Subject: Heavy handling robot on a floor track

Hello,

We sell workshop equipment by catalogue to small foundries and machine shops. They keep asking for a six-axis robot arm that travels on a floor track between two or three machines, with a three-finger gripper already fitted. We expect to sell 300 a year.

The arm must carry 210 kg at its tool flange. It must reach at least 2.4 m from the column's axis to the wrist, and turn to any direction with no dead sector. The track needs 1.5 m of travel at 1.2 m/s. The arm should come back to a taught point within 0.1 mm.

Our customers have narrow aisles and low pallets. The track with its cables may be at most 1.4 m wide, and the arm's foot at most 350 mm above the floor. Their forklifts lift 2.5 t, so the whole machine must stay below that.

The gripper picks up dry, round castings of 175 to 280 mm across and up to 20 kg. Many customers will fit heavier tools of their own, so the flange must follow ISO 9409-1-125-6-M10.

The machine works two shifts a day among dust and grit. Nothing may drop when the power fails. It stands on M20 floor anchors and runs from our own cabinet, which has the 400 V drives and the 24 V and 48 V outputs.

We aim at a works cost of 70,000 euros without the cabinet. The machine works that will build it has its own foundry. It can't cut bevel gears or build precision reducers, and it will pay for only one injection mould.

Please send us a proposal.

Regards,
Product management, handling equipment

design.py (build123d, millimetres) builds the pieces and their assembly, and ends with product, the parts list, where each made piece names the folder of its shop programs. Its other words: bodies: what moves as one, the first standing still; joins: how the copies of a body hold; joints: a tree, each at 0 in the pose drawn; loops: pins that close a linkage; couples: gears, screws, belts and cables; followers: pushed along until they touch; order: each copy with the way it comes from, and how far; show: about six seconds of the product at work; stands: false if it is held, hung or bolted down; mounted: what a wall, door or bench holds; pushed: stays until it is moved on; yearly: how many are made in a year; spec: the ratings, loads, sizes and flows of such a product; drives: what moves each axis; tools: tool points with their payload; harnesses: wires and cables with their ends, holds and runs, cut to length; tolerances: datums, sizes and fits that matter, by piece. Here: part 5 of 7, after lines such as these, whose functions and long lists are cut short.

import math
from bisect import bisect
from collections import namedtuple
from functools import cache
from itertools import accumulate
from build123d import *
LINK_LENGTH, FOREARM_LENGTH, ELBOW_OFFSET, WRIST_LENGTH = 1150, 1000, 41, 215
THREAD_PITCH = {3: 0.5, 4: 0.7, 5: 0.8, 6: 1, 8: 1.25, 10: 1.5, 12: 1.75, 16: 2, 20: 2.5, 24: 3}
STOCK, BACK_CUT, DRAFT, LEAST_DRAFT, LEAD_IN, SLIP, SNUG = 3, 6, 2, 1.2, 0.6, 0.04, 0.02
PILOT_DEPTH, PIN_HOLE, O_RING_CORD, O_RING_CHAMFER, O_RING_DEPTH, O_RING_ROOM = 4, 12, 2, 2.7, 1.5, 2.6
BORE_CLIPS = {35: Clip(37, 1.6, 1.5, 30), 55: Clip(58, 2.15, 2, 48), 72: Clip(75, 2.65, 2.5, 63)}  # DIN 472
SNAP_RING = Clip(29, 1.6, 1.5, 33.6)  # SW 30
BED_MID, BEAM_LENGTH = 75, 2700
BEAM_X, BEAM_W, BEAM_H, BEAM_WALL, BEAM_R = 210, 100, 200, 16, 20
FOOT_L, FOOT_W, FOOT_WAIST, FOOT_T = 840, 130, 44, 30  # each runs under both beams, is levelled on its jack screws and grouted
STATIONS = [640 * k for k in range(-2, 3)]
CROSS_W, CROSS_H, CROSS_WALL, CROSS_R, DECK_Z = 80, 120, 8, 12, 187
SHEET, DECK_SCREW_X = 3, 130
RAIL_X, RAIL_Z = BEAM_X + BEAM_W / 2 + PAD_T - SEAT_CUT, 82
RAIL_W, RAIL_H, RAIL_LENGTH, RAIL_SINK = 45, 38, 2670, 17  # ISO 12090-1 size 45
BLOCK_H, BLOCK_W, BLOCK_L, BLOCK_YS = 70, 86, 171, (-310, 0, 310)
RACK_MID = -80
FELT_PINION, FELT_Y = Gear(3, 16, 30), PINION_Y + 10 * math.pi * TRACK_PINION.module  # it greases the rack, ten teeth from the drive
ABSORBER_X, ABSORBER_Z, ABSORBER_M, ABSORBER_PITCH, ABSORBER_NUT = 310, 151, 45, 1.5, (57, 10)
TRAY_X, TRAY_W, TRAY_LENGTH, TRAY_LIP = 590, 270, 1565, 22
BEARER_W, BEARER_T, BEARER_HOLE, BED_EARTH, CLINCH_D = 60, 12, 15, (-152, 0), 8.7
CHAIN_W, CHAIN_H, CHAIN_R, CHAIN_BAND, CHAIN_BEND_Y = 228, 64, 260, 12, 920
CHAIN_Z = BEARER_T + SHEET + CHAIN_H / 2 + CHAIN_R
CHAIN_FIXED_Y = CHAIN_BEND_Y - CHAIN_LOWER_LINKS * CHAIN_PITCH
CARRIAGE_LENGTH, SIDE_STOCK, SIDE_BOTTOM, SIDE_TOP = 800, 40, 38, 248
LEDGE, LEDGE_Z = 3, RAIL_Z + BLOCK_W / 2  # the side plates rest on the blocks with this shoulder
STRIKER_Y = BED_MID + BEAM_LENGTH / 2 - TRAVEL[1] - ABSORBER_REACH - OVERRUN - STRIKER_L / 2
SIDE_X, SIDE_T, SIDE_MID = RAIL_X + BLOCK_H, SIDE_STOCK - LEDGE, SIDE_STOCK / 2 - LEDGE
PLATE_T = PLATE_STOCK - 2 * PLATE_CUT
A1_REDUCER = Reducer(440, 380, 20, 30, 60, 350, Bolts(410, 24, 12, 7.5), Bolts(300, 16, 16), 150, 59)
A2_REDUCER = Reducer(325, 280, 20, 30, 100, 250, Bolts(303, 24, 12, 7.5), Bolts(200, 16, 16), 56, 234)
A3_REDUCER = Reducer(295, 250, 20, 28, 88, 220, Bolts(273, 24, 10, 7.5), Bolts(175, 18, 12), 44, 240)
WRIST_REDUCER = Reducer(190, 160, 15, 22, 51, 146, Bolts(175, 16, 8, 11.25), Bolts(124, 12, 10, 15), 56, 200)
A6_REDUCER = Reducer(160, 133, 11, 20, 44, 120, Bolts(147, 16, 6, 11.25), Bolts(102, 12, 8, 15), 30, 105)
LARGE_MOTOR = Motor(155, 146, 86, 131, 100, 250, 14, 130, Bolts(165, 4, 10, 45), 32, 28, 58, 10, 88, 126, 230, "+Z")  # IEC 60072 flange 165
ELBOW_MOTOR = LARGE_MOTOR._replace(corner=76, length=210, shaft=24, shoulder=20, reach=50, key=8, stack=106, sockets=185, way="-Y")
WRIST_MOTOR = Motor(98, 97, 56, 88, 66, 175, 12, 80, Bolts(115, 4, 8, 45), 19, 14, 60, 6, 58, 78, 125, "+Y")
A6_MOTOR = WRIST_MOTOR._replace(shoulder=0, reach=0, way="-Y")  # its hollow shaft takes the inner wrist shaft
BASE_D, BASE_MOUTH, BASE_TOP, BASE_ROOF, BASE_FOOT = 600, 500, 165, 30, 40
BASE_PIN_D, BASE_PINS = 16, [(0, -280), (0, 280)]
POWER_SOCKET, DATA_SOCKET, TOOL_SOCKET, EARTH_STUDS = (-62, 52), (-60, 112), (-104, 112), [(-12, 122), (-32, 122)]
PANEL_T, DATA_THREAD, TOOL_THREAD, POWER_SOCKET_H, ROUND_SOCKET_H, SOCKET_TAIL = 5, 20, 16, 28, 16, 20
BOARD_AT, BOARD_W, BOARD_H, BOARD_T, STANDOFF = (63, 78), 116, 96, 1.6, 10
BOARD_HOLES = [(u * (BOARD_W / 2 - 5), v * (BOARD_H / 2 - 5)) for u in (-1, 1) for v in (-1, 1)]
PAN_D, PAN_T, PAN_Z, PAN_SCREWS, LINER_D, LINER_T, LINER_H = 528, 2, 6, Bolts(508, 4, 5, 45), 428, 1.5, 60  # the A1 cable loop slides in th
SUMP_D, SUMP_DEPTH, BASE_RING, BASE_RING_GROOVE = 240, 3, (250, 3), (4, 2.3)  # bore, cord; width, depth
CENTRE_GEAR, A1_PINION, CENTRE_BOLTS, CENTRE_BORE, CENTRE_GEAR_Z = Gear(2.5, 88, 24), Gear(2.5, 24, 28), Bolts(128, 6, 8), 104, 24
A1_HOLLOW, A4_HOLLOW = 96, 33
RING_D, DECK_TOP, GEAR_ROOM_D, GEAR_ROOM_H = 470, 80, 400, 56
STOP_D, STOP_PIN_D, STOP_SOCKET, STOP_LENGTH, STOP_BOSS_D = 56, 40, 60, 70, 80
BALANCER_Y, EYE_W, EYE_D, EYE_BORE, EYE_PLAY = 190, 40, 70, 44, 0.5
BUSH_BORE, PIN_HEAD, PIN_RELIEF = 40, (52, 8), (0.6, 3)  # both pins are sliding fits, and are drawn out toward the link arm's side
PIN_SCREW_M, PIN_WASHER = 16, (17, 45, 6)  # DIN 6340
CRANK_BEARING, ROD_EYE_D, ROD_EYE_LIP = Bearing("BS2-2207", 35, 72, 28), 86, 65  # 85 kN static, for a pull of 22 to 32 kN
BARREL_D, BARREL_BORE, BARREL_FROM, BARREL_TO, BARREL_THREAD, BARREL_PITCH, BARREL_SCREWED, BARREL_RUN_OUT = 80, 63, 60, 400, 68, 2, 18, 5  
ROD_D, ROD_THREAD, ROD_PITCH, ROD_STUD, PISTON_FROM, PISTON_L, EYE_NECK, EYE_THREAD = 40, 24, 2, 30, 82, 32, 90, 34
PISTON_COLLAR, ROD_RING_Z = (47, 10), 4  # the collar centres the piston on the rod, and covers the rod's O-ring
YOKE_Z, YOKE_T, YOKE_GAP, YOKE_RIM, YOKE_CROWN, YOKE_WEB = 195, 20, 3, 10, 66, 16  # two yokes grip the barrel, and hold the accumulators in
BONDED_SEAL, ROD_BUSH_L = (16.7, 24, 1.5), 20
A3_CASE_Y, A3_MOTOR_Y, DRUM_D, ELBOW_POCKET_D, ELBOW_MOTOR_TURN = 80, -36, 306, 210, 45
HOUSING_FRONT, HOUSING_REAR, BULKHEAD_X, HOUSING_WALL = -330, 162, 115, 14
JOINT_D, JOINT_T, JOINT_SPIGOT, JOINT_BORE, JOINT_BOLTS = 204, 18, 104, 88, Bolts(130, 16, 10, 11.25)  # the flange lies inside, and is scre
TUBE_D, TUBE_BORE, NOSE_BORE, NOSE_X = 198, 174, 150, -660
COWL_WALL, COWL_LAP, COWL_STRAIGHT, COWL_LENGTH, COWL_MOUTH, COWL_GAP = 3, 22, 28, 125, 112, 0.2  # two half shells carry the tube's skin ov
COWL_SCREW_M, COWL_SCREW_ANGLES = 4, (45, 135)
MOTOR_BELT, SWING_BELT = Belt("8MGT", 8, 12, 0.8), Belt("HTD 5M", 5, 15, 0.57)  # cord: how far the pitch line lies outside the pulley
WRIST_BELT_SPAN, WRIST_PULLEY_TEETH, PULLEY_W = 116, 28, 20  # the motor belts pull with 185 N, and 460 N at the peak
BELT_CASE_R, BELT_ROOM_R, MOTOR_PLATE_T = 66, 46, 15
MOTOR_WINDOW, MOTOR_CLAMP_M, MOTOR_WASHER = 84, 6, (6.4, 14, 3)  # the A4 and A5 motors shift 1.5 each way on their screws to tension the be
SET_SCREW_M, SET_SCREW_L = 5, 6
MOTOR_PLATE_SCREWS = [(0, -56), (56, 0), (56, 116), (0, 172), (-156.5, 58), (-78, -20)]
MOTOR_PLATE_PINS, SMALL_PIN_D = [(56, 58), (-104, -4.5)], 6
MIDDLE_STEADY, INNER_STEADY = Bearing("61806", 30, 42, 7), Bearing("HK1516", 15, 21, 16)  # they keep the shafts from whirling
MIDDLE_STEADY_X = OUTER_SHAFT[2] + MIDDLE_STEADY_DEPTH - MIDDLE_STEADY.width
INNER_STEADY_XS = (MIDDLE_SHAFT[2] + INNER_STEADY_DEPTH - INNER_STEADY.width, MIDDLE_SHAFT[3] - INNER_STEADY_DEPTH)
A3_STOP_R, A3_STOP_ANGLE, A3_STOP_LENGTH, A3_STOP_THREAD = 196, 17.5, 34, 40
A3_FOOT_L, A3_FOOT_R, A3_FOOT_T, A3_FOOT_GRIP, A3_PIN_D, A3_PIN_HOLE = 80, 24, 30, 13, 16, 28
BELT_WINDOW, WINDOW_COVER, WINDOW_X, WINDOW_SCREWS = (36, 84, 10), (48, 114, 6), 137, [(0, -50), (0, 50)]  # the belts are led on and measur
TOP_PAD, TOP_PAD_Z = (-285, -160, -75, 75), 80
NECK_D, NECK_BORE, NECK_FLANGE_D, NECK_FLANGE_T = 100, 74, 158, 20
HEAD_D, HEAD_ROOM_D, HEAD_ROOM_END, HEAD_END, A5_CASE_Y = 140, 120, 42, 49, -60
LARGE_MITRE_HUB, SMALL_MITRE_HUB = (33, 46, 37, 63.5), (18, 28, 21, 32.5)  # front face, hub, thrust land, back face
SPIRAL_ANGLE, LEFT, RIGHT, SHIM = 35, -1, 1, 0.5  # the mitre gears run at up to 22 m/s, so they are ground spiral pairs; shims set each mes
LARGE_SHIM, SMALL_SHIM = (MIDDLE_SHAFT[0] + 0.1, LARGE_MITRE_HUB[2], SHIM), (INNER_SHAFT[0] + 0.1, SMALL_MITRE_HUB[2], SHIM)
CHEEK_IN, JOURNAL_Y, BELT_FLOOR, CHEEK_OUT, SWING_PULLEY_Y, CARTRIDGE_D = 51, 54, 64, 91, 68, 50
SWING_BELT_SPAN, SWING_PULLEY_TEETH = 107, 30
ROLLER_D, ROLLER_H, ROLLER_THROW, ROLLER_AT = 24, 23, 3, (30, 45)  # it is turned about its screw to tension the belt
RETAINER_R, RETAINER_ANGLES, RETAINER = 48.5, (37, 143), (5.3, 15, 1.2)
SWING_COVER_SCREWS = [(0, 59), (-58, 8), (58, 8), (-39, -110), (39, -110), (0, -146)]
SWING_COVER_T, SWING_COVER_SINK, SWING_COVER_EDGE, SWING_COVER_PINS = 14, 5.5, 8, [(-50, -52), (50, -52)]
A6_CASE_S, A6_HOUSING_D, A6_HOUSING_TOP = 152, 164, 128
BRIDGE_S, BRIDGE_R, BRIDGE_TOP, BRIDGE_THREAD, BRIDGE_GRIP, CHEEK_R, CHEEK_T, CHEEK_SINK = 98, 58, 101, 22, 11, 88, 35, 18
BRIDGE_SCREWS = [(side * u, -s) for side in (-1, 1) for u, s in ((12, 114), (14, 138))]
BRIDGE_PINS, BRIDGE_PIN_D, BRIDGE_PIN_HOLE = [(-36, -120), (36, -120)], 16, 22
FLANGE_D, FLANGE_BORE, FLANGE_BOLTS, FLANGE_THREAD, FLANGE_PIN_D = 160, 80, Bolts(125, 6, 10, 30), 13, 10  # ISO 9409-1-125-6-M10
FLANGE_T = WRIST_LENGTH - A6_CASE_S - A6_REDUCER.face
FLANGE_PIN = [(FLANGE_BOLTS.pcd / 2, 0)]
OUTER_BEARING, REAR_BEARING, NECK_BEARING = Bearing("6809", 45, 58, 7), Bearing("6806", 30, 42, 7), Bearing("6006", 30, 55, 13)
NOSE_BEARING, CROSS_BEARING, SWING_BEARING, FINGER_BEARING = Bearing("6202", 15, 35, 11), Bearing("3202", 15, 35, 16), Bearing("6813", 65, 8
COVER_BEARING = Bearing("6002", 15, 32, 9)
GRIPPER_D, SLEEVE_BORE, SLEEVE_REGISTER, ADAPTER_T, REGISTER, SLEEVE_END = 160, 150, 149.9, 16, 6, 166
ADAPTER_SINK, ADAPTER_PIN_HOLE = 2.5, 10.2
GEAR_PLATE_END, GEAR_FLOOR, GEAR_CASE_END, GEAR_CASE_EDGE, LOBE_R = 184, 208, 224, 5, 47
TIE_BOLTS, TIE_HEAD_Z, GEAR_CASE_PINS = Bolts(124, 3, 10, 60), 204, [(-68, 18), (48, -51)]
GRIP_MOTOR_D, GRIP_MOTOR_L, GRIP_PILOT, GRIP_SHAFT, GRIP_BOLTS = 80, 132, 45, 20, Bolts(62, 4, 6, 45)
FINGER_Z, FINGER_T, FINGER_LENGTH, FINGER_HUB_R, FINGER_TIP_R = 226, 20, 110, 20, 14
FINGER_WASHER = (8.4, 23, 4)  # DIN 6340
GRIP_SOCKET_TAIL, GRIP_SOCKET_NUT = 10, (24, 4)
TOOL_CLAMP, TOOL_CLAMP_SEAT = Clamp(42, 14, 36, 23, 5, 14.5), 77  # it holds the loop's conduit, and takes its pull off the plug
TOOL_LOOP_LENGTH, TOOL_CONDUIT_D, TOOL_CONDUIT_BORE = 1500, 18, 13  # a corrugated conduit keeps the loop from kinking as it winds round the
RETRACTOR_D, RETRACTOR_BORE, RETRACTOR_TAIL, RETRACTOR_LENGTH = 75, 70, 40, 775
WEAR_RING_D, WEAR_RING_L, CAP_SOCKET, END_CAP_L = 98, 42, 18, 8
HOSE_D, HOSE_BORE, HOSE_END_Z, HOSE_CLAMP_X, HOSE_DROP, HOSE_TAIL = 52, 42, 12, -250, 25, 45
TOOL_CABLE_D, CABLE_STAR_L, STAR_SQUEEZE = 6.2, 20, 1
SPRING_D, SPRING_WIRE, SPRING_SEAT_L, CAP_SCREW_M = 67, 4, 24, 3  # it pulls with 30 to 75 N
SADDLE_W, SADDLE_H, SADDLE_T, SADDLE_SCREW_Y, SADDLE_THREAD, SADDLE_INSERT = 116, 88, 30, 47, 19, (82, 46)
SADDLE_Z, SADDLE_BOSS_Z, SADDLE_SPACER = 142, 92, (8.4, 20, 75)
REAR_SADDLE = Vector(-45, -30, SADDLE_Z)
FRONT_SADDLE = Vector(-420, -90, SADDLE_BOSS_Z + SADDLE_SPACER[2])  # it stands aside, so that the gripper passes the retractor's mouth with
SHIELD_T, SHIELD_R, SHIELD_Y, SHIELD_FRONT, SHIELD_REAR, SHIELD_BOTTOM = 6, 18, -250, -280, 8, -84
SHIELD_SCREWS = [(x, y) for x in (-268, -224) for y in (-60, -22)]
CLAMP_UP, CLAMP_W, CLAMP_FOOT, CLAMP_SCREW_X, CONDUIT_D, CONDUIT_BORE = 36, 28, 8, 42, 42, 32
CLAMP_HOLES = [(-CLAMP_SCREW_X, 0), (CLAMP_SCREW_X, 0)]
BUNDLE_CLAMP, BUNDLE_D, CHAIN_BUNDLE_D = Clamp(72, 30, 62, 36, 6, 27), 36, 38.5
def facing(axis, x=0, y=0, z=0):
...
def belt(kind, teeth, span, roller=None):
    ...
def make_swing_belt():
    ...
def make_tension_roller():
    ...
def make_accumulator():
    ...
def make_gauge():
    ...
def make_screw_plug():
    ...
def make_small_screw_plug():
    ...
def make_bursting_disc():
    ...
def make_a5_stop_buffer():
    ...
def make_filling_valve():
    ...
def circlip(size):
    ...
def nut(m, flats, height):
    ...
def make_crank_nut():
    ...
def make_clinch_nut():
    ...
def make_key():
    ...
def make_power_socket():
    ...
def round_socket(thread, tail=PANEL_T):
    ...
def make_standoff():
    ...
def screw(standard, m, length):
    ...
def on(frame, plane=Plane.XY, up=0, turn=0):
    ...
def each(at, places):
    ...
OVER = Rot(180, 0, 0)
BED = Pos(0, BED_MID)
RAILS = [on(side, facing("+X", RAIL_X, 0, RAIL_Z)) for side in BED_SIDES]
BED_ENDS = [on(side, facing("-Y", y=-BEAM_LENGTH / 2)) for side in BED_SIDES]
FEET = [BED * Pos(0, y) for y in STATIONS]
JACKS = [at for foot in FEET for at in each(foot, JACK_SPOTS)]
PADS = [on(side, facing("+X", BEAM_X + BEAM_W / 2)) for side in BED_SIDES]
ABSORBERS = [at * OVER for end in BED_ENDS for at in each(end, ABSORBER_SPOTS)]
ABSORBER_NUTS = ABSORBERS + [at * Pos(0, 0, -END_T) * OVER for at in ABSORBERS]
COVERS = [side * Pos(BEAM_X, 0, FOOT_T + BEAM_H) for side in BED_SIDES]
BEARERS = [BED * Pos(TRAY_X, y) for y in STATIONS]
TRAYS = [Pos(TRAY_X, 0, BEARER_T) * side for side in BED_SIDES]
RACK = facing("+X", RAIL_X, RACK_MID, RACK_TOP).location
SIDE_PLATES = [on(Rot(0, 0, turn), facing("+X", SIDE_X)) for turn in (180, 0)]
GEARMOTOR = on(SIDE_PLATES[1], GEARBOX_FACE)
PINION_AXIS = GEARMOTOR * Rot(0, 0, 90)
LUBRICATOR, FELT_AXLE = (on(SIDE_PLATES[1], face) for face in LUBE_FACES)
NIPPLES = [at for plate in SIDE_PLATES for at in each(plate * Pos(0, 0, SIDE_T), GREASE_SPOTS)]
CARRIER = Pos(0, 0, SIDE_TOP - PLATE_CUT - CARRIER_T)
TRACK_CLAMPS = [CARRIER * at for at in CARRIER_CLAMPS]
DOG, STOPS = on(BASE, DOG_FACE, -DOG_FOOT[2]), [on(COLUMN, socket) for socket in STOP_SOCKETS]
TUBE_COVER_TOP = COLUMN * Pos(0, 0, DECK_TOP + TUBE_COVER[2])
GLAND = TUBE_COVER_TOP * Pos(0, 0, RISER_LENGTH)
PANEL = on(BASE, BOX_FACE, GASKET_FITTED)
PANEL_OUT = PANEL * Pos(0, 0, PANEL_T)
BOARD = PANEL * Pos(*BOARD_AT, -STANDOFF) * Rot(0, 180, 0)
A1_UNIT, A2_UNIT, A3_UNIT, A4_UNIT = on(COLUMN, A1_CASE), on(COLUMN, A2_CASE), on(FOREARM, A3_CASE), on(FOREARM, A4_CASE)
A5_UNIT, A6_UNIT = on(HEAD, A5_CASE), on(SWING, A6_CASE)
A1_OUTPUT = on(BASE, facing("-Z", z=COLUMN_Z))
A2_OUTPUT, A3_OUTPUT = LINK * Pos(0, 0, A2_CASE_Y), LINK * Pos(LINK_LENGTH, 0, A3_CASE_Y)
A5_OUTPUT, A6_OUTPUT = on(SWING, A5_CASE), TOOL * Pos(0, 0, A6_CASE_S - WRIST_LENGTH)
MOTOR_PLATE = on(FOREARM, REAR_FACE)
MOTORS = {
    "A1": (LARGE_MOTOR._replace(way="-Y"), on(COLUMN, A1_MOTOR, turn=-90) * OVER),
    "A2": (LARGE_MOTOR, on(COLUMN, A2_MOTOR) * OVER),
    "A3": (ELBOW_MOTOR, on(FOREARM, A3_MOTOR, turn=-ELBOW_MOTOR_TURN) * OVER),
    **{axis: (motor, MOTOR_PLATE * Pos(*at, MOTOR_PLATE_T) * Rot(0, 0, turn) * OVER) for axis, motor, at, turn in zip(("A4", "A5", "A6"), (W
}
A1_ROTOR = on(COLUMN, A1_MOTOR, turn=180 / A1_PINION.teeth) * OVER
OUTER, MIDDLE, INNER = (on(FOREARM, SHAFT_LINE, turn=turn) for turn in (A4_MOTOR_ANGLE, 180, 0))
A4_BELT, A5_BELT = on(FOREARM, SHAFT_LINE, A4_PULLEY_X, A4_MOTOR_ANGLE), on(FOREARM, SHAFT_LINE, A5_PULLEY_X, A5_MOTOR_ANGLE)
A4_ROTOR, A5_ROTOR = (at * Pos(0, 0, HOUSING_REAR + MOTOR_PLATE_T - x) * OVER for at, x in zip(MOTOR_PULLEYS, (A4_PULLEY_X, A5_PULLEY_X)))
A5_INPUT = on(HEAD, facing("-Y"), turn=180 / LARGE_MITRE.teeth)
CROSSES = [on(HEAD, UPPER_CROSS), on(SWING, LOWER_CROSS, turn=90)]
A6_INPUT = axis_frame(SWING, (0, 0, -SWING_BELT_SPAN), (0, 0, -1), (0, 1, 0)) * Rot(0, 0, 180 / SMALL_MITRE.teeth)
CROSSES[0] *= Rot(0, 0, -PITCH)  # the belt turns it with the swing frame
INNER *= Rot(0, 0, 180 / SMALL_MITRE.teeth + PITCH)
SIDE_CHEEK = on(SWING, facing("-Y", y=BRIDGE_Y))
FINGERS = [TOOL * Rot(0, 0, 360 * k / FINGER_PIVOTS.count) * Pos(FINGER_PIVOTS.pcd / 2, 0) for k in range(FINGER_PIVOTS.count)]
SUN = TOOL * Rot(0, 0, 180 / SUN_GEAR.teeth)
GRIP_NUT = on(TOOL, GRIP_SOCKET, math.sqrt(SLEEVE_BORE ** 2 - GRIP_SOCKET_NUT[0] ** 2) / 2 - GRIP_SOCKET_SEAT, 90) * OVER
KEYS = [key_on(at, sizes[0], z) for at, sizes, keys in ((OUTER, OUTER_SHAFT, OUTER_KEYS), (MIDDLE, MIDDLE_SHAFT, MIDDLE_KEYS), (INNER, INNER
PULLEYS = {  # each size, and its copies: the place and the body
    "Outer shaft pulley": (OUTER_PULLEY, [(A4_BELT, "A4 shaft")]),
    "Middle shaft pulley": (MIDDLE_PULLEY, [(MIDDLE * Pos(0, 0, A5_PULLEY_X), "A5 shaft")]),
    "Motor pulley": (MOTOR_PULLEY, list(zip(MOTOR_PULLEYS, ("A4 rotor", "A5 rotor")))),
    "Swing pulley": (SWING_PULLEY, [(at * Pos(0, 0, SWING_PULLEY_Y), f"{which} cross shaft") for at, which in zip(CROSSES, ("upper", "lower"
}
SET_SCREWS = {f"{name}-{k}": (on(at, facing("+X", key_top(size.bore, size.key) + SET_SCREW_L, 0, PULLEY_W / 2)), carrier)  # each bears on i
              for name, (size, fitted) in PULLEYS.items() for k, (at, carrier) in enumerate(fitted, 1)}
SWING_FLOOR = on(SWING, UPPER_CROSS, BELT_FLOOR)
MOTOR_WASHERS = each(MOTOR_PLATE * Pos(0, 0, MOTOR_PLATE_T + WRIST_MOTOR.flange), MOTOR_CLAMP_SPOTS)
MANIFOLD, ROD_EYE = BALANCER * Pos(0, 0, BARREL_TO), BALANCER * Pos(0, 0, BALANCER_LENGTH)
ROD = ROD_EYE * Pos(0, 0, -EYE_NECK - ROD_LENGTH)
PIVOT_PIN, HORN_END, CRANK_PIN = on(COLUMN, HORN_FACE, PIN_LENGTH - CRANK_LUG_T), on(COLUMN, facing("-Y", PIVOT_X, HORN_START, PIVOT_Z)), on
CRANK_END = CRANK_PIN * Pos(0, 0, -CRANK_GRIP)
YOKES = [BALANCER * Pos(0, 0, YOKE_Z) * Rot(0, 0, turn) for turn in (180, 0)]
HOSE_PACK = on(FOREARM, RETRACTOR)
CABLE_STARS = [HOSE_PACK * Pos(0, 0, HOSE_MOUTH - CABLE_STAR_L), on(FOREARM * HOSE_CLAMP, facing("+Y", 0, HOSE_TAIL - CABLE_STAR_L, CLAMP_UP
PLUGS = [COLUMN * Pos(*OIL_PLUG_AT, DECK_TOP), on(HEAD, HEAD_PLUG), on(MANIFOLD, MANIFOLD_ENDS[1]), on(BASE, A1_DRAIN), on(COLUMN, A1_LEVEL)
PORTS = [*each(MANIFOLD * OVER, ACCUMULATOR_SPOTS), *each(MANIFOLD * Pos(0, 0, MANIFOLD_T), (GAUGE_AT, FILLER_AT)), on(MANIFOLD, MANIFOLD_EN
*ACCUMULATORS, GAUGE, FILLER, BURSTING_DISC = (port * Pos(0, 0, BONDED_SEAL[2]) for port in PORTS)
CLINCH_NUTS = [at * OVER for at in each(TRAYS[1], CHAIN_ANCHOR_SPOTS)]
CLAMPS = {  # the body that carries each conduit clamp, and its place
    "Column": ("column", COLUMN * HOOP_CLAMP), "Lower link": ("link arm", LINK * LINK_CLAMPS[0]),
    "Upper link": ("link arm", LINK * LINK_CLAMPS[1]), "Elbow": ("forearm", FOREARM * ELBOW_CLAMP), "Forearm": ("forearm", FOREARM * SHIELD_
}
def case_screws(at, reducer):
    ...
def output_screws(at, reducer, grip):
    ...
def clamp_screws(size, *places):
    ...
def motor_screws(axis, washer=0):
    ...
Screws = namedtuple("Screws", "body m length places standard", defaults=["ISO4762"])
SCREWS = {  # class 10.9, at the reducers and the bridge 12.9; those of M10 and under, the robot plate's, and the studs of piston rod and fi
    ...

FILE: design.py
    "Window screw": Screws("forearm", 5, 12, each(on(FOREARM, WINDOW_FACE, SHEET), WINDOW_SCREWS), "ISO7380"),
    "Forearm tube screw": Screws("forearm", 10, 40, each(on(FOREARM, JOINT_FACE, JOINT_T), spots(JOINT_BOLTS))),
    "Cowl screw": Screws("forearm", COWL_SCREW_M, 10, [on(FOREARM, at, COWL_WALL) for at in COWL_THREADS], "ISO7380"),
    "A4 case screw": Screws("forearm", 8, 45, case_screws(A4_UNIT, WRIST_REDUCER)),
    "Motor plate screw": Screws("forearm", 8, 20, each(MOTOR_PLATE * Pos(0, 0, MOTOR_PLATE_T - CENTRE_SINK), MOTOR_PLATE_SCREWS)),
    "Hose bracket screw": Screws("forearm", 6, 16, each(FOREARM * Pos(0, 0, TOP_PAD_Z + SHIELD_T), SHIELD_SCREWS), "ISO7380"),
    "Rear saddle screw": Screws("forearm", 8, 100, each(FOREARM * Pos(0, 0, REAR_SADDLE.Z + SADDLE_H), SADDLE_SCREWS[0])),
    "Front saddle screw": Screws("forearm", 8, 180, each(FOREARM * Pos(0, 0, FRONT_SADDLE.Z + SADDLE_H), SADDLE_SCREWS[1])),
    "Retractor screw": Screws("forearm", CAP_SCREW_M, 10, [at for side in RETRACTOR_SIDES for at in each(on(HOSE_PACK, side), CAP_SPOTS)], "ISO7380"),
    "Hose clamp screw": Screws("forearm", 6, 16, each(FOREARM * HOSE_CLAMP * Pos(0, 0, CLAMP_FOOT), CLAMP_HOLES)),
    "A4 output screw": Screws("wrist head", 10, 35, output_screws(A4_UNIT, WRIST_REDUCER, NECK_FLANGE_T)),
    "A5 case screw": Screws("wrist head", 8, 35, case_screws(A5_UNIT, WRIST_REDUCER)),
    "A5 output screw": Screws("swing frame", 10, 30, output_screws(A5_OUTPUT, WRIST_REDUCER, CHEEK_T - CHEEK_SINK - PILOT_DEPTH)),
    "Bridge screw": Screws("swing frame", 12, 30, each(SIDE_CHEEK * Pos(0, 0, BRIDGE_GRIP), BRIDGE_SCREWS)),
    "Belt cover screw": Screws("swing frame", 5, 16, each(on(SWING, UPPER_CROSS, CHEEK_OUT + SWING_COVER_T - SWING_COVER_SINK), [(u, -v) for u, v in SWING_COVER_SCREWS])),
    "Retainer screw": Screws("swing frame", 5, 8, each(SWING_FLOOR * Pos(0, 0, RETAINER[2]), RETAINER_SPOTS), "ISO7380"),
    "Roller screw": Screws("swing frame", 5, 30, [SWING_FLOOR * Pos(*ROLLER_AT, ROLLER_H)], "ISO7380"),
    "A6 case screw": Screws("swing frame", 6, 30, case_screws(A6_UNIT, A6_REDUCER)),
    "A6 output screw": Screws("flange", 8, 20, output_screws(A6_OUTPUT, A6_REDUCER, FLANGE_T - CENTRE_SINK)),
    "Adapter screw": Screws("flange", 10, 30, each(TOOL * Pos(0, 0, ADAPTER_T + REGISTER - ADAPTER_SINK), spots(FLANGE_BOLTS))),
    "Tool clamp screw": Screws("flange", TOOL_CLAMP.m, 45, clamp_screws(TOOL_CLAMP, on(TOOL, TOOL_CLAMP_FACE))),
    "Gripper motor screw": Screws("flange", 6, 25, each(TOOL * Pos(0, 0, GEAR_PLATE_END - GRIP_SINK), spots(GRIP_BOLTS))),
    "Tie screw": Screws("flange", 10, 200, each(TOOL * Pos(0, 0, TIE_HEAD_Z), spots(TIE_BOLTS))),
    **{f"Finger {k} screw": Screws(f"finger {k}", 8, 16, [at * Pos(0, 0, POST_Z + FINGER_WASHER[2])]) for k, at in enumerate(FINGERS, 1)},
    **{f"{axis} motor screw": Screws("column", LARGE_MOTOR.bolts.m, 25, motor_screws(axis)) for axis in ("A1", "A2")},
    "A3 motor screw": Screws("forearm", ELBOW_MOTOR.bolts.m, 30, motor_screws("A3")),
    **{f"{axis} motor screw": Screws("forearm", MOTOR_CLAMP_M, 25, motor_screws(axis, MOTOR_WASHER[2])) for axis in ("A4", "A5")},
    "A6 motor screw": Screws("forearm", A6_MOTOR.bolts.m, 25, motor_screws("A6")),
    **{f"{name} clamp screw": Screws(carrier, 6, 16, each(at * Pos(0, 0, CLAMP_FOOT), CLAMP_HOLES)) for name, (carrier, at) in CLAMPS.items()},
}
Dowels = namedtuple("Dowels", "body d length places hardened", defaults=[False])
DOWELS = {
    "Base dowel": Dowels("carriage", BASE_PIN_D, 40, each(BASE * Pos(0, 0, -26), BASE_PINS)),
    "Motor plate dowel": Dowels("forearm", SMALL_PIN_D, 20, each(MOTOR_PLATE * Pos(0, 0, -10), MOTOR_PLATE_PINS)),
    "Bridge dowel": Dowels("swing frame", BRIDGE_PIN_D, 40, each(SIDE_CHEEK * Pos(0, 0, -20), BRIDGE_PINS), True),
    "Flange dowel": Dowels("flange", FLANGE_PIN_D, 30, each(TOOL * Pos(0, 0, -10), FLANGE_PIN)),
    "Gear case dowel": Dowels("flange", SMALL_PIN_D, 20, each(TOOL * Pos(0, 0, GEAR_PLATE_END - 10), GEAR_CASE_PINS)),
    "A3 stop dowel": Dowels("forearm", A3_PIN_D, 50, each(on(FOREARM, A3_STOP, -26), A3_STOP_PIN), True),
    "Belt cover dowel": Dowels("swing frame", SMALL_PIN_D, 20, each(on(SWING, UPPER_CROSS, CHEEK_OUT - 10), [(u, -v) for u, v in SWING_COVER_PINS])),
}
BEARINGS = {  # each size, and its copies: the place, the body of the outer ring, the body of the inner ring
    "Outer shaft bearing": (OUTER_BEARING, [(OUTER * Pos(0, 0, BULKHEAD_X - OUTER_BEARING.width - 1), "forearm", "A4 shaft")]),
    "Rear bearing": (REAR_BEARING, [(MOTOR_PLATE, "forearm", "A5 shaft")]),
    "Steady bearing": (MIDDLE_STEADY, [(OUTER * Pos(0, 0, MIDDLE_STEADY_X), "A4 shaft", "A5 shaft")]),
    "Neck bearing": (NECK_BEARING, [(on(HEAD, Plane.YZ, NECK_SEAT_X), "wrist head", "A5 shaft")]),
    "Nose bearing": (NOSE_BEARING, [(on(HEAD, Plane.YZ, LARGE_MITRE_HUB[0]), "A5 shaft", "A6 rotor")]),
    "Cross bearing": (CROSS_BEARING, [(CROSSES[0] * Pos(0, 0, CROSS_SEAT_Y), "wrist head", "upper cross shaft"), (CROSSES[1] * Pos(0, 0, CROSS_SEAT_Y), "swing frame", "lower cross shaft")]),
    "Cover bearing": (COVER_BEARING, [(at * Pos(0, 0, CHEEK_OUT), "swing frame", f"{which} cross shaft") for at, which in zip(CROSSES, ("upper", "lower"))]),
    "Swing bearing": (SWING_BEARING, [(on(HEAD, UPPER_CROSS, JOURNAL_Y), "swing frame", "wrist head")]),
    "Crank bearing": (CRANK_BEARING, [(CRANK_END, "balancer rod", "link arm")]),
    "Finger bearing": (FINGER_BEARING, [(at * Pos(0, 0, z), "flange", f"finger {k}") for z in (GEAR_PLATE_END - FINGER_BEARING.width, GEAR_FLOOR) for k, at in enumerate(FINGERS, 1)]),
}
NECK_SEAL, CROSS_SEAL = (NECK_BEARING.bore, NECK_BEARING.od, 7), (CROSS_BEARING.bore, CROSS_BEARING.od, 7)


def screws(name):
    s = SCREWS[name]
    return [at * screw(s.standard, s.m, s.length) for at in s.places]


def dowels(name):
    return [at * ring(0, DOWELS[name].d, DOWELS[name].length) for at in DOWELS[name].places]


def rings(name, which):
    size, fitted = BEARINGS[name]
    return [at * which(size) for at, *_ in fitted]


def pulleys(name):
    size, fitted = PULLEYS[name]
    return [at * pulley(size) for at, _ in fitted]


def copies(places, piece):
    return [at * piece for at in places]


def motor_part(axis, which):
    motor, at = MOTORS[axis]
    return at * which(motor)


def spigot_ring(at, bore, depth=O_RING_CORD):
    return at * Pos(0, 0, -depth / 2) * o_ring(bore)


if __name__ == "__main__":
    assembly = Compound(children=[
        BED * Pos(-BEAM_X, 0, FOOT_T + BEAM_H / 2) * make_plain_beam(),  # Plain beam-1
        BED * Pos(BEAM_X, 0, FOOT_T + BEAM_H / 2) * make_rack_beam(),  # Rack beam-1
        *copies(PADS, make_rail_pad()),  # Rail pad
        PADS[1] * Pos(RACK_MID - BED_MID, 0) * make_rack_pad(),  # Rack pad-1
        *copies([BED * Pos(0, y, DECK_Z - CROSS_H / 2) for y in STATIONS], make_crosspiece()),  # Crosspiece
        *copies(FEET, make_foot()),  # Foot
        *copies(BED_ENDS, make_end_plate()),  # End plate
        *copies(BEARERS, make_tray_bearer()),  # Tray bearer
        BED * Pos(0, 0, DECK_Z) * make_deck(),  # Deck-1
        *copies(COVERS, make_rail_cover()),  # Rail cover
        *copies(TRAYS, make_chain_tray()),  # Chain tray
        *copies(CLINCH_NUTS, make_clinch_nut()),  # Clinch nut
        *copies([at * Pos(0, 0, FOOT_T) for at in JACKS], nut(16, 24, 8)),  # Jack nut
        *copies(RAILS, make_rail()),  # Rail
        *copies([at * Pos(y, RAIL_Z, -BLOCK_H) for at in SIDE_PLATES for y in BLOCK_YS], make_rail_block()),  # Rail block
        RACK * make_rack(),  # Rack-1
        *copies([at * Pos(*spot) * OVER for at in BED_ENDS for spot in BUFFER_SPOTS], make_end_buffer()),  # End buffer
        *copies(ABSORBERS, make_shock_absorber()),  # Shock absorber
        *copies(ABSORBER_NUTS, ring(ABSORBER_M, *ABSORBER_NUT)),  # Absorber nut
        Pos(TRAY_X, CHAIN_FIXED_Y, BEARER_T + SHEET) * make_chain_run(),  # Energy chain lower run-1
        Pos(TRAY_X, CHAIN_BEND_Y, CHAIN_Z) * make_chain_loop(),  # Energy chain upper run-1
        SIDE_PLATES[0] * make_side_plate(),  # Side plate-1
        SIDE_PLATES[1] * make_drive_plate(),  # Drive plate-1
        *copies([at * Pos(side * STRIKER_Y, ABSORBER_Z, -LEDGE) for at in SIDE_PLATES for side in (-1, 1)], make_striker()),  # Striker
        Pos(0, 0, SIDE_TOP) * make_carriage_plate(),  # Carriage plate-1
        Pos(0, 0, SIDE_TOP + PLATE_T) * make_robot_plate(),  # Robot plate-1
        Pos() * make_tow_arm(),  # Tow arm-1
        CARRIER * make_cable_carrier(),  # Cable carrier-1
        TRACK_CLAMPS[0] * block_clamp(BUNDLE_CLAMP, CHAIN_BUNDLE_D),  # Chain cable clamp-1
        *copies(TRACK_CLAMPS[1:], block_clamp(BUNDLE_CLAMP, BUNDLE_D)),  # Track cable clamp
        *copies(NIPPLES, make_grease_nipple()),  # Grease nipple
        LUBRICATOR * make_lubricator(),  # Lubricator-1
        FELT_AXLE * make_felt_axle(),  # Felt pinion axle-1
        FELT_AXLE * make_felt_pinion(),  # Felt pinion-1
        GEARMOTOR * make_track_gearmotor(),  # Track gearmotor-1
        PINION_AXIS * make_track_gearmotor_shaft(),  # Track gearmotor shaft-1
        PINION_AXIS * Pos(0, 0, PINION_X - SIDE_X - SIDE_T) * make_track_pinion(),  # Track pinion-1
        BASE * make_base(),  # Base-1
        BASE * Pos(0, 0, BASE_TOP - BASE_RING_GROOVE[1] / 2) * o_ring(*BASE_RING),  # Base O-ring-1
        BASE * BASE_CLAMP * block_clamp(BUNDLE_CLAMP, BUNDLE_D),  # Base cable clamp-1
        BASE * Pos(0, 0, PAN_Z - PAN_T) * make_loop_pan(),  # Loop pan-1
        BASE * Pos(0, 0, PAN_Z) * make_loop_liner(),  # Loop liner-1
        DOG * make_stop_dog(),  # Stop dog-1
        on(BASE, DOG_FACE) * make_stop_cover(),  # Stop cover-1
        on(BASE, BOX_FACE) * make_panel_gasket(),  # Panel gasket-1
        PANEL * make_connector_plate(),  # Connector plate-1
        PANEL_OUT * Pos(*POWER_SOCKET) * make_power_socket(),  # Power socket-1
        PANEL_OUT * Pos(*DATA_SOCKET) * round_socket(DATA_THREAD),  # Data socket-1
        PANEL_OUT * Pos(*TOOL_SOCKET) * round_socket(TOOL_THREAD),  # Tool socket-1
        *copies(each(PANEL_OUT, EARTH_STUDS), nut(6, 10, 5.2)),  # Earth nut
        *copies(each(BOARD * Pos(0, 0, -STANDOFF), BOARD_HOLES), make_standoff()),  # Standoff
        BOARD * make_resolver_board(),  # Resolver board-1
        BASE * Pos(0, 0, BASE_TOP - BASE_ROOF) * make_cable_tube(),  # Cable tube-1
        COLUMN * make_column(),  # Rotating column-1
        COLUMN * Pos(0, 0, DECK_TOP) * OVER * lip_seal(*A1_SEAL),  # Cable tube seal-1
        COLUMN * Pos(0, 0, DECK_TOP) * make_tube_cover(),  # Tube cover-1
        TUBE_COVER_TOP * make_cable_riser(),  # Cable riser-1
        GLAND * make_cable_gland(),  # Cable gland-1
        COLUMN * make_conduit_bracket(),  # Conduit bracket-1
        A1_UNIT * reducer_case(A1_REDUCER),  # A1 reducer case-1
        A1_OUTPUT * make_a1_reducer_output(),  # A1 reducer output-1
        A1_UNIT * make_a1_reducer_input(),  # A1 reducer input-1
        spigot_ring(A1_UNIT, A1_REDUCER.spigot),  # A1 O-ring-1
        COLUMN * Pos(0, 0, CENTRE_GEAR_Z) * make_centre_gear(),  # Centre gear-1
        A1_ROTOR * Pos(0, 0, LARGE_MOTOR.shoulder) * make_a1_pinion(),  # A1 pinion-1
        A2_UNIT * reducer_case(A2_REDUCER),  # A2 reducer case-1
        A2_OUTPUT * reducer_output(A2_REDUCER),  # A2 reducer output-1
        A2_UNIT * make_a2_reducer_input(),  # A2 reducer input-1
        spigot_ring(A2_UNIT, A2_REDUCER.spigot),  # A2 O-ring-1
        *[spigot_ring(on(COLUMN, flange), LARGE_MOTOR.pilot, O_RING_DEPTH) for flange in (A1_MOTOR, A2_MOTOR)],  # Motor O-ring
        *copies(STOPS, make_stop_pin()),  # Stop pin
        STOPS[0] * stop_buffer(STOP_LENGTH),  # A1 stop buffer-1
        *copies(STOPS[1:], stop_buffer(STOP_LENGTH)),  # A2 stop buffer

        LINK * make_link_arm(),  # Link arm-1
        BALANCER * make_balancer_barrel(),  # Balancer barrel-1
        BALANCER * make_barrel_cap(),  # Barrel cap-1
        MANIFOLD * make_balancer_head(),  # Balancer head-1
        spigot_ring(MANIFOLD, BARREL_THREAD),  # Barrel O-ring-1
        MANIFOLD * Pos(0, 0, ROD_SEAL_Z + ROD_SEAL[2]) * OVER * lip_seal(*ROD_SEAL),  # Rod seal-1
        MANIFOLD * Pos(0, 0, ROD_WIPER_Z) * ring(ROD_D - 0.6, *ROD_WIPER[1:]),  # Rod wiper-1
        MANIFOLD * Pos(0, 0, ROD_BUSH_Z) * ring(BUSH_BORE + SNUG, EYE_BORE, ROD_BUSH_L),  # Rod bush-1
        *copies(PORTS, ring(*BONDED_SEAL)),  # Bonded seal
        BURSTING_DISC * make_bursting_disc(),  # Bursting disc-1
        *copies(ACCUMULATORS, make_accumulator()),  # Accumulator
        *copies(YOKES, make_accumulator_yoke()),  # Accumulator yoke
        *copies(each(BALANCER * Pos(0, 0, YOKE_Z - YOKE_T / 2), ACCUMULATOR_SPOTS), make_yoke_liner()),  # Yoke liner
        *copies(each(on(YOKES[1], YOKE_EARS), YOKE_SPOTS), nut(8, 13, 6.8)),  # Yoke nut
        GAUGE * make_gauge(),  # Pressure gauge-1
        FILLER * make_filling_valve(),  # Filling valve-1
        ROD * make_piston_rod(),  # Piston rod-1
        ROD * Pos(0, 0, ROD_RING_Z + O_RING_ROOM / 2) * o_ring(ROD_RING),  # Rod O-ring-1
        ROD * Pos(0, 0, -PISTON_L) * make_piston(),  # Piston-1
        ROD * Pos(0, 0, PISTON_SEAL_Z - PISTON_L) * ring(PISTON_SEAL[0], BARREL_BORE + 1.3, PISTON_SEAL[2]),  # Piston seal-1
        ROD_EYE * make_rod_eye(),  # Rod eye-1
        CRANK_END * OVER * circlip(BORE_CLIPS[CRANK_BEARING.od]),  # Crank circlip-1
        on(BALANCER, facing("+X", -EYE_W / 2)) * ring(BUSH_BORE + SNUG, EYE_BORE, EYE_W),  # Pivot bush-1
        PIVOT_PIN * make_pivot_pin(),  # Pivot pin-1
        HORN_END * ring(*PIN_WASHER),  # Pivot washer-1
        CRANK_PIN * make_crank_pin(),  # Crank pin-1
        CRANK_END * Pos(0, 0, CRANK_BEARING.width) * make_crank_spacer(),  # Crank spacer-1
        CRANK_END * OVER * make_crank_nut(),  # Crank nut-1
        *copies(PLUGS, make_screw_plug()),  # Screw plug
        FOREARM * make_arm_housing(),  # Arm housing-1
        A3_UNIT * reducer_case(A3_REDUCER),  # A3 reducer case-1
        A3_OUTPUT * reducer_output(A3_REDUCER),  # A3 reducer output-1
        A3_UNIT * Rot(0, 0, ELBOW_MOTOR_TURN) * make_a3_reducer_input(),  # A3 reducer input-1
        spigot_ring(A3_UNIT, A3_REDUCER.spigot),  # A3 O-ring-1
        on(FOREARM, A3_STOP) * make_a3_stop(),  # A3 stop-1
        on(FOREARM, A3_STOP, A3_FOOT_T) * stop_buffer(A3_STOP_LENGTH),  # A3 stop buffer-1
        on(FOREARM, WINDOW_FACE) * make_window_cover(),  # Window cover-1
        FOREARM * make_forearm_tube(),  # Forearm tube-1
        *copies([FOREARM * at for at in COWL_PLACES], make_nose_cowl()),  # Nose cowl
        MOTOR_PLATE * make_motor_plate(),  # Motor plate-1
        OUTER * make_outer_shaft(),  # Outer shaft-1
        MIDDLE * make_middle_shaft(),  # Middle shaft-1
        INNER * make_inner_shaft(),  # Inner shaft-1
        *copies([MIDDLE * Pos(0, 0, x) for x in INNER_STEADY_XS], needle_bearing(INNER_STEADY)),  # Inner needle bearing
        MIDDLE * Pos(0, 0, SNAP_RING_X) * circlip(SNAP_RING),  # Snap ring-1
        *pulleys("Outer shaft pulley"),  # Outer shaft pulley
        *pulleys("Middle shaft pulley"),  # Middle shaft pulley
        *pulleys("Motor pulley"),  # Motor pulley
        *copies([at for at, _ in SET_SCREWS.values()], screw("ISO4026", SET_SCREW_M, SET_SCREW_L)),  # Set screw
        *copies(MOTOR_WASHERS, ring(*MOTOR_WASHER)),  # Motor washer
        *copies([A4_BELT, A5_BELT], belt(MOTOR_BELT, WRIST_PULLEY_TEETH, WRIST_BELT_SPAN)),  # Motor belt
        A4_UNIT * reducer_case(WRIST_REDUCER),  # A4 reducer case-1
        A4_UNIT * reducer_output(WRIST_REDUCER, A4_HOLLOW),  # A4 reducer output-1
        OUTER * Pos(0, 0, NOSE_X) * OVER * make_a4_reducer_input(),  # A4 reducer input-1
        spigot_ring(A4_UNIT, WRIST_REDUCER.spigot),  # A4 O-ring-1
        HEAD * make_wrist_head(),  # Wrist head-1
        *copies([on(HEAD, at) for at in A5_BUFFERS], make_a5_stop_buffer()),  # A5 stop buffer
        on(HEAD, Plane.YZ, NECK_SEAT_X + NECK_BEARING.width) * circlip(BORE_CLIPS[NECK_BEARING.od]),  # Neck circlip-1
        on(HEAD, Plane.YZ, NECK_SEAT_END - 2) * OVER * lip_seal(*NECK_SEAL),  # Neck seal-1
        MIDDLE * Pos(0, 0, -FOREARM_LENGTH) * make_large_mitre_gear(LEFT),  # Large left mitre gear-1
        A5_INPUT * make_large_mitre_gear(RIGHT),  # Large right mitre gear-1
        on(HEAD, Plane.YZ, LARGE_MITRE_HUB[3]) * ring(*LARGE_SHIM),  # Large shim-1
        *copies([INNER * Pos(0, 0, -FOREARM_LENGTH), A6_INPUT], make_small_mitre_gear(LEFT)),  # Small left mitre gear
        *copies(CROSSES, make_small_mitre_gear(RIGHT)),  # Small right mitre gear
        *copies([at * Pos(0, 0, SMALL_MITRE_HUB[3]) for at in (on(HEAD, Plane.YZ), *CROSSES)], ring(*SMALL_SHIM)),  # Small shim
        A5_UNIT * reducer_case(WRIST_REDUCER),  # A5 reducer case-1
        A5_OUTPUT * reducer_output(WRIST_REDUCER),  # A5 reducer output-1
        A5_INPUT * Pos(0, 0, -A5_CASE_Y) * make_a5_reducer_input(),  # A5 reducer input-1
        spigot_ring(A5_UNIT, WRIST_REDUCER.spigot),  # A5 O-ring-1
        *copies(CROSSES, make_cross_shaft()),  # Cross shaft
        *copies(CROSSES, make_bearing_cartridge()),  # Bearing cartridge
        *copies([at * Pos(0, 0, BELT_FLOOR) * OVER for at in CROSSES], lip_seal(*CROSS_SEAL)),  # Cross seal
        *copies([at * Pos(0, 0, CROSS_SEAT_Y + CROSS_BEARING.width) for at in CROSSES], circlip(BORE_CLIPS[CROSS_BEARING.od])),  # Cross circlip
        *copies(each(SWING_FLOOR, RETAINER_SPOTS), ring(*RETAINER)),  # Retainer washer
        SWING_FLOOR * Pos(*ROLLER_AT) * make_tension_roller(),  # Tension roller-1
        *pulleys("Swing pulley"),  # Swing pulley
        CROSSES[1] * Pos(0, 0, SWING_PULLEY_Y) * Rot(0, 0, 180) * make_swing_belt(),  # Swing belt-1
        SWING * make_swing_frame(),  # Swing frame-1
        SIDE_CHEEK * make_side_cheek(),  # Side cheek-1
        *copies([on(SWING, port) for port in SWING_PLUGS], make_small_screw_plug()),  # Small screw plug
        on(SWING, facing("-Y", y=CHEEK_OUT + SWING_COVER_T)) * make_belt_cover(),  # Belt cover-1
        A6_UNIT * reducer_case(A6_REDUCER),  # A6 reducer case-1
        A6_OUTPUT * reducer_output(A6_REDUCER),  # A6 reducer output-1
        A6_INPUT * Pos(0, 0, A6_CASE_S - SWING_BELT_SPAN) * make_a6_reducer_input(),  # A6 reducer input-1
        spigot_ring(A6_UNIT, A6_REDUCER.spigot),  # A6 O-ring-1
        TOOL * Pos(0, 0, -FLANGE_T) * make_tool_flange(),  # Tool flange-1
        TOOL * make_gripper_adapter(),  # Gripper adapter-1
        TOOL * make_gripper_body(),  # Gripper body-1
        on(TOOL, GRIP_SOCKET) * round_socket(DATA_THREAD, GRIP_SOCKET_TAIL),  # Gripper socket-1
        GRIP_NUT * nut(DATA_THREAD, *GRIP_SOCKET_NUT),  # Gripper socket nut-1
        on(TOOL, TOOL_CLAMP_FACE) * block_clamp(TOOL_CLAMP, TOOL_CONDUIT_D),  # Tool cable clamp-1
        TOOL * make_gear_plate(),  # Gear plate-1
        TOOL * make_gear_case(),  # Gear case-1
        TOOL * Pos(0, 0, GEAR_PLATE_FROM) * make_gripper_motor(),  # Gripper motor-1
        SUN * Pos(0, 0, GEAR_PLATE_FROM) * make_gripper_motor_shaft(),  # Gripper motor shaft-1
        SUN * Pos(0, 0, TEETH_Z) * make_sun_gear(),  # Sun gear-1
        *copies(FINGERS, make_finger_gear()),  # Finger gear
        *copies([at * Pos(0, 0, FINGER_Z) for at in FINGERS], make_finger()),  # Finger
        *copies([at * Pos(0, 0, POST_Z) for at in FINGERS], ring(*FINGER_WASHER)),  # Finger washer
        *copies([at * Pos(FINGER_LENGTH, 0) for at in FINGERS], make_finger_post()),  # Finger post
        *copies([at * Pos(FINGER_LENGTH, 0) for at in FINGERS], make_fingertip()),  # Fingertip
        *copies(KEYS, make_key()),  # Key
        FOREARM * make_hose_bracket(),  # Hose bracket-1
        HOSE_PACK * make_retractor_tube(),  # Retractor tube-1
        HOSE_PACK * OVER * make_end_cap(),  # End cap-1
        HOSE_PACK * Pos(0, 0, RETRACTOR_LENGTH) * make_wear_ring(),  # Wear ring-1
        HOSE_PACK * Pos(0, 0, CAP_SOCKET) * make_spring_seat(),  # Spring seat-1
        HOSE_PACK * Pos(0, 0, SPRING_FROM) * make_retractor_spring(),  # Retractor spring-1
        FOREARM * make_hose(),  # Hose-1
        CABLE_STARS[0] * ring(TOOL_CONDUIT_D - STAR_SQUEEZE / 2, HOSE_BORE + STAR_SQUEEZE, CABLE_STAR_L),  # Conduit star-1
        CABLE_STARS[1] * ring(TOOL_CABLE_D - STAR_SQUEEZE, HOSE_BORE + STAR_SQUEEZE, CABLE_STAR_L),  # Cable star-1
        CABLE_STARS[0] * make_hose_end_clamp(),  # Hose end clamp-1
        *copies([FOREARM * Pos(at) for at in (REAR_SADDLE, FRONT_SADDLE)], make_saddle()),  # Saddle clamp
        *copies(each(FOREARM * Pos(0, 0, SADDLE_BOSS_Z), SADDLE_SCREWS[1]), ring(*SADDLE_SPACER)),  # Saddle spacer
        FOREARM * HOSE_CLAMP * conduit_clamp(HOSE_D),  # Hose clamp-1
        *copies([at for _, at in CLAMPS.values()], conduit_clamp(CONDUIT_D)),  # Conduit clamp
        motor_part("A1", motor_case),  # A1 motor case-1
        motor_part("A1", motor_stator),  # A1 motor stator-1
        motor_part("A1", motor_brake),  # A1 motor brake-1
        motor_part("A1", motor_resolver),  # A1 motor resolver-1
        A1_ROTOR * motor_rotor(LARGE_MOTOR),  # A1 motor rotor-1
        motor_part("A2", motor_case),  # A2 motor case-1
        motor_part("A2", motor_stator),  # A2 motor stator-1
        motor_part("A2", motor_brake),  # A2 motor brake-1
        motor_part("A2", motor_resolver),  # A2 motor resolver-1
        motor_part("A2", motor_rotor),  # A2 motor rotor-1
        motor_part("A3", motor_case),  # A3 motor case-1
        motor_part("A3", motor_stator),  # A3 motor stator-1
        motor_part("A3", motor_brake),  # A3 motor brake-1
        motor_part("A3", motor_resolver),  # A3 motor resolver-1
        motor_part("A3", motor_rotor),  # A3 motor rotor-1
        motor_part("A4", motor_case),  # A4 motor case-1
        motor_part("A4", motor_stator),  # A4 motor stator-1
        motor_part("A4", motor_brake),  # A4 motor brake-1
        motor_part("A4", motor_resolver),  # A4 motor resolver-1
        A4_ROTOR * motor_rotor(WRIST_MOTOR),  # A4 motor rotor-1
        motor_part("A5", motor_case),  # A5 motor case-1
        motor_part("A5", motor_stator),  # A5 motor stator-1
        motor_part("A5", motor_brake),  # A5 motor brake-1
        motor_part("A5", motor_resolver),  # A5 motor resolver-1
        A5_ROTOR * motor_rotor(WRIST_MOTOR),  # A5 motor rotor-1
        motor_part("A6", motor_case),  # A6 motor case-1
        motor_part("A6", motor_stator),  # A6 motor stator-1
        motor_part("A6", motor_brake),  # A6 motor brake-1
        motor_part("A6", motor_resolver),  # A6 motor resolver-1
        INNER * Pos(0, 0, HOUSING_REAR + MOTOR_PLATE_T) * OVER * motor_rotor(A6_MOTOR),  # A6 motor rotor-1
        *rings("Outer shaft bearing", outer_ring),  # Outer shaft bearing outer ring
        *rings("Outer shaft bearing", inner_ring),  # Outer shaft bearing inner ring
        *rings("Rear bearing", outer_ring),  # Rear bearing outer ring
        *rings("Rear bearing", inner_ring),  # Rear bearing inner ring
        *rings("Steady bearing", outer_ring),  # Steady bearing outer ring
        *rings("Steady bearing", inner_ring),  # Steady bearing inner ring
        *rings("Neck bearing", outer_ring),  # Neck bearing outer ring
        *rings("Neck bearing", inner_ring),  # Neck bearing inner ring
        *rings("Nose bearing", outer_ring),  # Nose bearing outer ring
        *rings("Nose bearing", inner_ring),  # Nose bearing inner ring
        *rings("Cross bearing", outer_ring),  # Cross bearing outer ring
        *rings("Cross bearing", inner_ring),  # Cross bearing inner ring
        *rings("Cover bearing", outer_ring),  # Cover bearing outer ring
        *rings("Cover bearing", inner_ring),  # Cover bearing inner ring
        *rings("Swing bearing", outer_ring),  # Swing bearing outer ring
        *rings("Swing bearing", inner_ring),  # Swing bearing inner ring
        *rings("Crank bearing", outer_ring),  # Crank bearing outer ring
        *rings("Crank bearing", inner_ring),  # Crank bearing inner ring
        *rings("Finger bearing", outer_ring),  # Finger bearing outer ring
        *rings("Finger bearing", inner_ring),  # Finger bearing inner ring
        *dowels("Base dowel"),  # Base dowel
        *dowels("Motor plate dowel"),  # Motor plate dowel
        *dowels("Bridge dowel"),  # Bridge dowel
        *dowels("Flange dowel"),  # Flange dowel
        *dowels("Gear case dowel"),  # Gear case dowel
        *dowels("A3 stop dowel"),  # A3 stop dowel
        *dowels("Belt cover dowel"),  # Belt cover dowel
        *screws("Jack screw"),  # Jack screw
        *screws("Bed earth screw"),  # Bed earth screw
        *screws("Left rail screw"),  # Left rail screw
        *screws("Right rail screw"),  # Right rail screw
        *screws("Rack screw"),  # Rack screw
        *screws("Cover screw"),  # Cover screw
        *screws("Chain anchor screw"),  # Chain anchor screw
        *screws("Left block screw"),  # Left block screw
        *screws("Right block screw"),  # Right block screw
        *screws("Left striker screw"),  # Left striker screw
        *screws("Right striker screw"),  # Right striker screw
        *screws("Carriage screw"),  # Carriage screw
        *screws("Robot plate screw"),  # Robot plate screw
        *screws("Gearmotor screw"),  # Gearmotor screw
        *screws("Tow arm screw"),  # Tow arm screw
        *screws("Chain shoe screw"),  # Chain shoe screw
        *screws("Base bolt"),  # Base bolt
        *screws("Panel screw"),  # Panel screw
        *screws("Socket screw"),  # Socket screw
        *screws("Panel earth screw"),  # Panel earth screw
        *screws("Column earth screw"),  # Column earth screw
        *screws("Link earth screw"),  # Link earth screw
        *screws("Forearm earth screw"),  # Forearm earth screw
        *screws("Pan screw"),  # Pan screw
        *screws("Mesh screw"),  # Mesh screw
        *screws("Carrier screw"),  # Carrier screw
        *screws("Track clamp screw"),  # Track clamp screw
        *screws("Pivot screw"),  # Pivot screw
        *screws("Yoke screw"),  # Yoke screw
        *screws("Tool clamp screw"),  # Tool clamp screw
        *screws("Board screw"),  # Board screw
        *screws("A1 output screw"),  # A1 output screw
        *screws("Centre gear screw"),  # Centre gear screw
        *screws("A1 case screw"),  # A1 case screw
        *screws("A2 case screw"),  # A2 case screw
        *screws("Stop cover screw"),  # Stop cover screw
        *screws("Tube cover screw"),  # Tube cover screw
        *screws("Conduit bracket screw"),  # Conduit bracket screw
        *screws("A2 output screw"),  # A2 output screw
        *screws("A3 output screw"),  # A3 output screw
        *screws("A3 case screw"),  # A3 case screw
        *screws("A3 stop screw"),  # A3 stop screw
        *screws("Window screw"),  # Window screw
        *screws("Forearm tube screw"),  # Forearm tube screw
        *screws("Cowl screw"),  # Cowl screw
        *screws("A4 case screw"),  # A4 case screw
        *screws("Motor plate screw"),  # Motor plate screw
        *screws("Hose bracket screw"),  # Hose bracket screw
        *screws("Rear saddle screw"),  # Rear saddle screw
        *screws("Front saddle screw"),  # Front saddle screw
        *screws("Retractor screw"),  # Retractor screw
        *screws("Hose clamp screw"),  # Hose clamp screw
        *screws("A4 output screw"),  # A4 output screw
        *screws("A5 case screw"),  # A5 case screw
        *screws("A5 output screw"),  # A5 output screw
        *screws("Bridge screw"),  # Bridge screw
        *screws("Belt cover screw"),  # Belt cover screw
        *screws("Retainer screw"),  # Retainer screw
        *screws("Roller screw"),  # Roller screw
        *screws("A6 case screw"),  # A6 case screw
        *screws("A6 output screw"),  # A6 output screw
        *screws("Adapter screw"),  # Adapter screw
        *screws("Gripper motor screw"),  # Gripper motor screw
        *screws("Tie screw"),  # Tie screw
        *screws("Finger 1 screw"),  # Finger 1 screw
        *screws("Finger 2 screw"),  # Finger 2 screw
        *screws("Finger 3 screw"),  # Finger 3 screw
        *screws("A1 motor screw"),  # A1 motor screw
        *screws("A2 motor screw"),  # A2 motor screw
        *screws("A3 motor screw"),  # A3 motor screw
        *screws("A4 motor screw"),  # A4 motor screw
        *screws("A5 motor screw"),  # A5 motor screw
        *screws("A6 motor screw"),  # A6 motor screw
        *screws("Base clamp screw"),  # Base clamp screw
        *screws("Column clamp screw"),  # Column clamp screw
        *screws("Lower link clamp screw"),  # Lower link clamp screw
        *screws("Upper link clamp screw"),  # Upper link clamp screw
        *screws("Elbow clamp screw"),  # Elbow clamp screw
        *screws("Forearm clamp screw"),  # Forearm clamp screw
    ])


# The product


def named(piece, *numbers):
    return [f"{piece}-{k}" for k in numbers or (1,)]


def firsts(*pieces):
    return [f"{piece}-1" for piece in pieces]


def every(piece, count=None):
    return named(piece, *range(1, 1 + (count or len((SCREWS | DOWELS)[piece].places))))


def made(material, finish, *names):
    return {name: {"folder": name.lower().replace(" ", "_"), "material": material, "finish": finish} for name in names}


def bought(name, material, finish, grams, threads=None):
    return {"bought": name, "material": material, "finish": finish, "grams": grams} | ({"threads": threads} if threads else {})


def thread(male, d, z0, z1, places=((0, 0),), pitch=None):
    return [{"male": male, "d": d, "pitch": pitch or THREAD_PITCH[d], "from": [u, v, z0], "to": [u, v, z1]} for u, v in places]


def reducer_pieces(axis, r, text, case_g, output_g, input_g):
    """A1, A2, A5 and A6 run in oil with their gears, which is changed through plugs; A3 and A4 are sealed on both sides and greased for life"""
    name = f"{text}, {r.ratio} to 1, with angular contact main bearings and lip seals"
    holes = thread(False, r.out_bolts.m, r.face, r.face - 2 * r.out_bolts.m, spots(r.out_bolts))
    return {f"{axis} reducer case": bought(name, "alloy steel", DARK, case_g), f"{axis} reducer output": bought(name, "bearing steel", "blackened steel", output_g, holes),
            f"{axis} reducer input": bought(name, "alloy steel", "bright steel", input_g), f"{axis} O-ring": bought(f"O-ring {r.spigot} x {O_RING_CORD}, NBR", "rubber NBR", "black rubber", 3)}


def motor_pieces(axis, text, brake, kg):
    name = f"AC servo motor 400 V {text}, with resolver and 24 V spring brake {brake} N m"
    parts = (("case", "aluminium", "black paint", 160), ("stator", "electrical steel and copper", "copper", 320), ("rotor", "steel", "bright steel", 260), ("brake", "steel", "grey steel", 210), ("resolver", "steel", "brass", 12))
    return {f"{axis} motor {part}": bought(name, material, finish, share * kg) for part, material, finish, share in parts}


def pulley_piece(size, grams):
    ends = {"from": [pulley_od(size) / 2, 0, PULLEY_W / 2], "to": [key_top(size.bore, size.key), 0, PULLEY_W / 2]}
    name = f"timing pulley {size.belt.name}, {size.teeth} teeth, {'with' if size.flanged else 'without'} flanges, bore {size.bore} with keyway"
    return bought(name, "steel", "blackened steel", grams, [{"male": False, "d": SET_SCREW_M, "pitch": THREAD_PITCH[SET_SCREW_M], **ends}])


def clip_piece(name, grams):
    return bought(name, "spring steel", "blackened steel", grams) | {"flexible": True}


def seal_piece(sizes, grams):
    return bought("rotary shaft seal {} x {} x {}, type A, FKM".format(*sizes), "rubber FKM", "black rubber", grams)


DARK, BLACK, GREY, MID_GREY = "#2c2c2e paint", "#161616 paint", "#7c7c7c paint", "#4c4c4e paint"
STRUCTURAL, GEAR_STEEL, TOUGH_STEEL, ALUMINIUM = "structural steel S355", "case-hardening steel 16MnCr5", "alloy steel 42CrMo4", "aluminium 6061-T6"
RAIL_NAME, CHAIN_NAME = f"profile rail and carriage 45, long, greased from above, {RAIL_LENGTH} long, 94 kN", f"energy chain 50 x 200, bend radius {CHAIN_R}, with lids and end brackets"
GEARMOTOR_NAME = "right-angle servo gearmotor 400 V 6 kW, 7 to 1, 132 N m, with slotted flange, resolver and 24 V spring brake"
FELT_NAME = f"felt lubricating pinion, module {FELT_PINION.module}, {FELT_PINION.teeth} teeth, on its hollow axle M10x1"
LARGE_MOTOR_NAME = "6 kW 24 N m, 4500 rpm, oil-tight shaft seal of FKM"  # the flanges of A1's and A2's motors shut oil rooms
WRIST_MOTOR_NAME = "2 kW 6.5 N m 6 A, 6000 rpm"  # through 200 to 1 at 78%, 1010 N m on A4 and A5; through 105 to 1 at 75%, 510 N m on A6
GRIP_MOTOR_NAME = "planetary servo gearmotor 48 V 120 W, 160 to 1, 50 N m, with driver, encoder and brake"
BEARING_NAMES = {MIDDLE_STEADY: "ball bearing {}-2RZ C3", CROSS_BEARING: "ball bearing {}-2RS C3", SWING_BEARING: "ball bearing {}-2RS C3", CRANK_BEARING: "sealed spherical roller bearing {}-2RS, greased for life"}

PIECES = {
    **made(STRUCTURAL, MID_GREY, "Plain beam", "Rack beam", "Rail pad", "Rack pad", "Crosspiece", "Foot", "End plate", "Tray bearer", "Carriage plate"),
    **made(STRUCTURAL, BLACK, "Side plate", "Drive plate", "Striker", "Conduit bracket"),
    **made(STRUCTURAL, GREY, "Robot plate", "Stop cover"),
    **made("mild steel S235", GREY, "Deck"),
    **made("mild steel S235", BLACK, "Tow arm"),
    **made("mild steel S235", DARK, "Tube cover", "Window cover"),
    **made("stainless steel 304", "stainless steel", "Rail cover"),
    **made("galvanised steel DX51D", "zinc steel", "Chain tray"),
    **made("ductile iron", MID_GREY, "Base"),
    **made("ductile iron", DARK, "Rotating column", "Link arm", "Wrist head", "Swing frame", "Side cheek"),
    **made("aluminium A356", DARK, "Arm housing", "Forearm tube"),
    **made("aluminium 5052-H32", "aluminium", "Connector plate"),
    **made("aluminium 5052-H32", MID_GREY, "Hose bracket"),
    **made("FR4", "green plastic", "Resolver board"),
    **made(GEAR_STEEL, "bright steel", "Track pinion"),
    **made(TOUGH_STEEL, "bright steel", "Crank spacer", "Crank pin", "Sun gear", "Finger gear", "Pivot pin", "Stop pin", "Inner shaft", "Cross shaft"),
    **made("hardened shaft steel", "ground steel", "Outer shaft", "Middle shaft"),

    **made(TOUGH_STEEL, "blackened steel", "Tool flange"),
    **made(TOUGH_STEEL, "chrome", "Piston rod"),
    **made("steel C45", "bright steel", "Cable tube", "Bearing cartridge"),
    **made("steel C45", "blackened steel", "A3 stop"),
    **made(TOUGH_STEEL, "zinc steel", "Stop dog"),
    **made("rubber", "black rubber", "Panel gasket"),
    **made("cast iron", "cast iron", "Piston"),
    **made(STRUCTURAL, BLACK, "Balancer barrel", "Barrel cap", "Rod eye"),
    **made("ductile iron", BLACK, "Balancer head"),
    **made(ALUMINIUM, DARK, "Motor plate", "Belt cover", "Retractor tube"),
    **made("PC-ABS", "#2c2c2e plastic", "Nose cowl"),
    **made(ALUMINIUM, "aluminium", "Gripper adapter", "Gear plate", "Gear case"),
    **made("aluminium 7075-T6", "aluminium", "Finger"),
    **made(ALUMINIUM, GREY, "Gripper body"),
    **made(TOUGH_STEEL, "zinc steel", "Finger post"),
    **made("acetal (POM)", "black plastic", "Wear ring", "End cap"),
    **made("spring steel", "bright steel", "Retractor spring"),
    **made("mild steel S235", DARK, "Cable riser"),
    **made("mild steel S235", BLACK, "Cable carrier"),
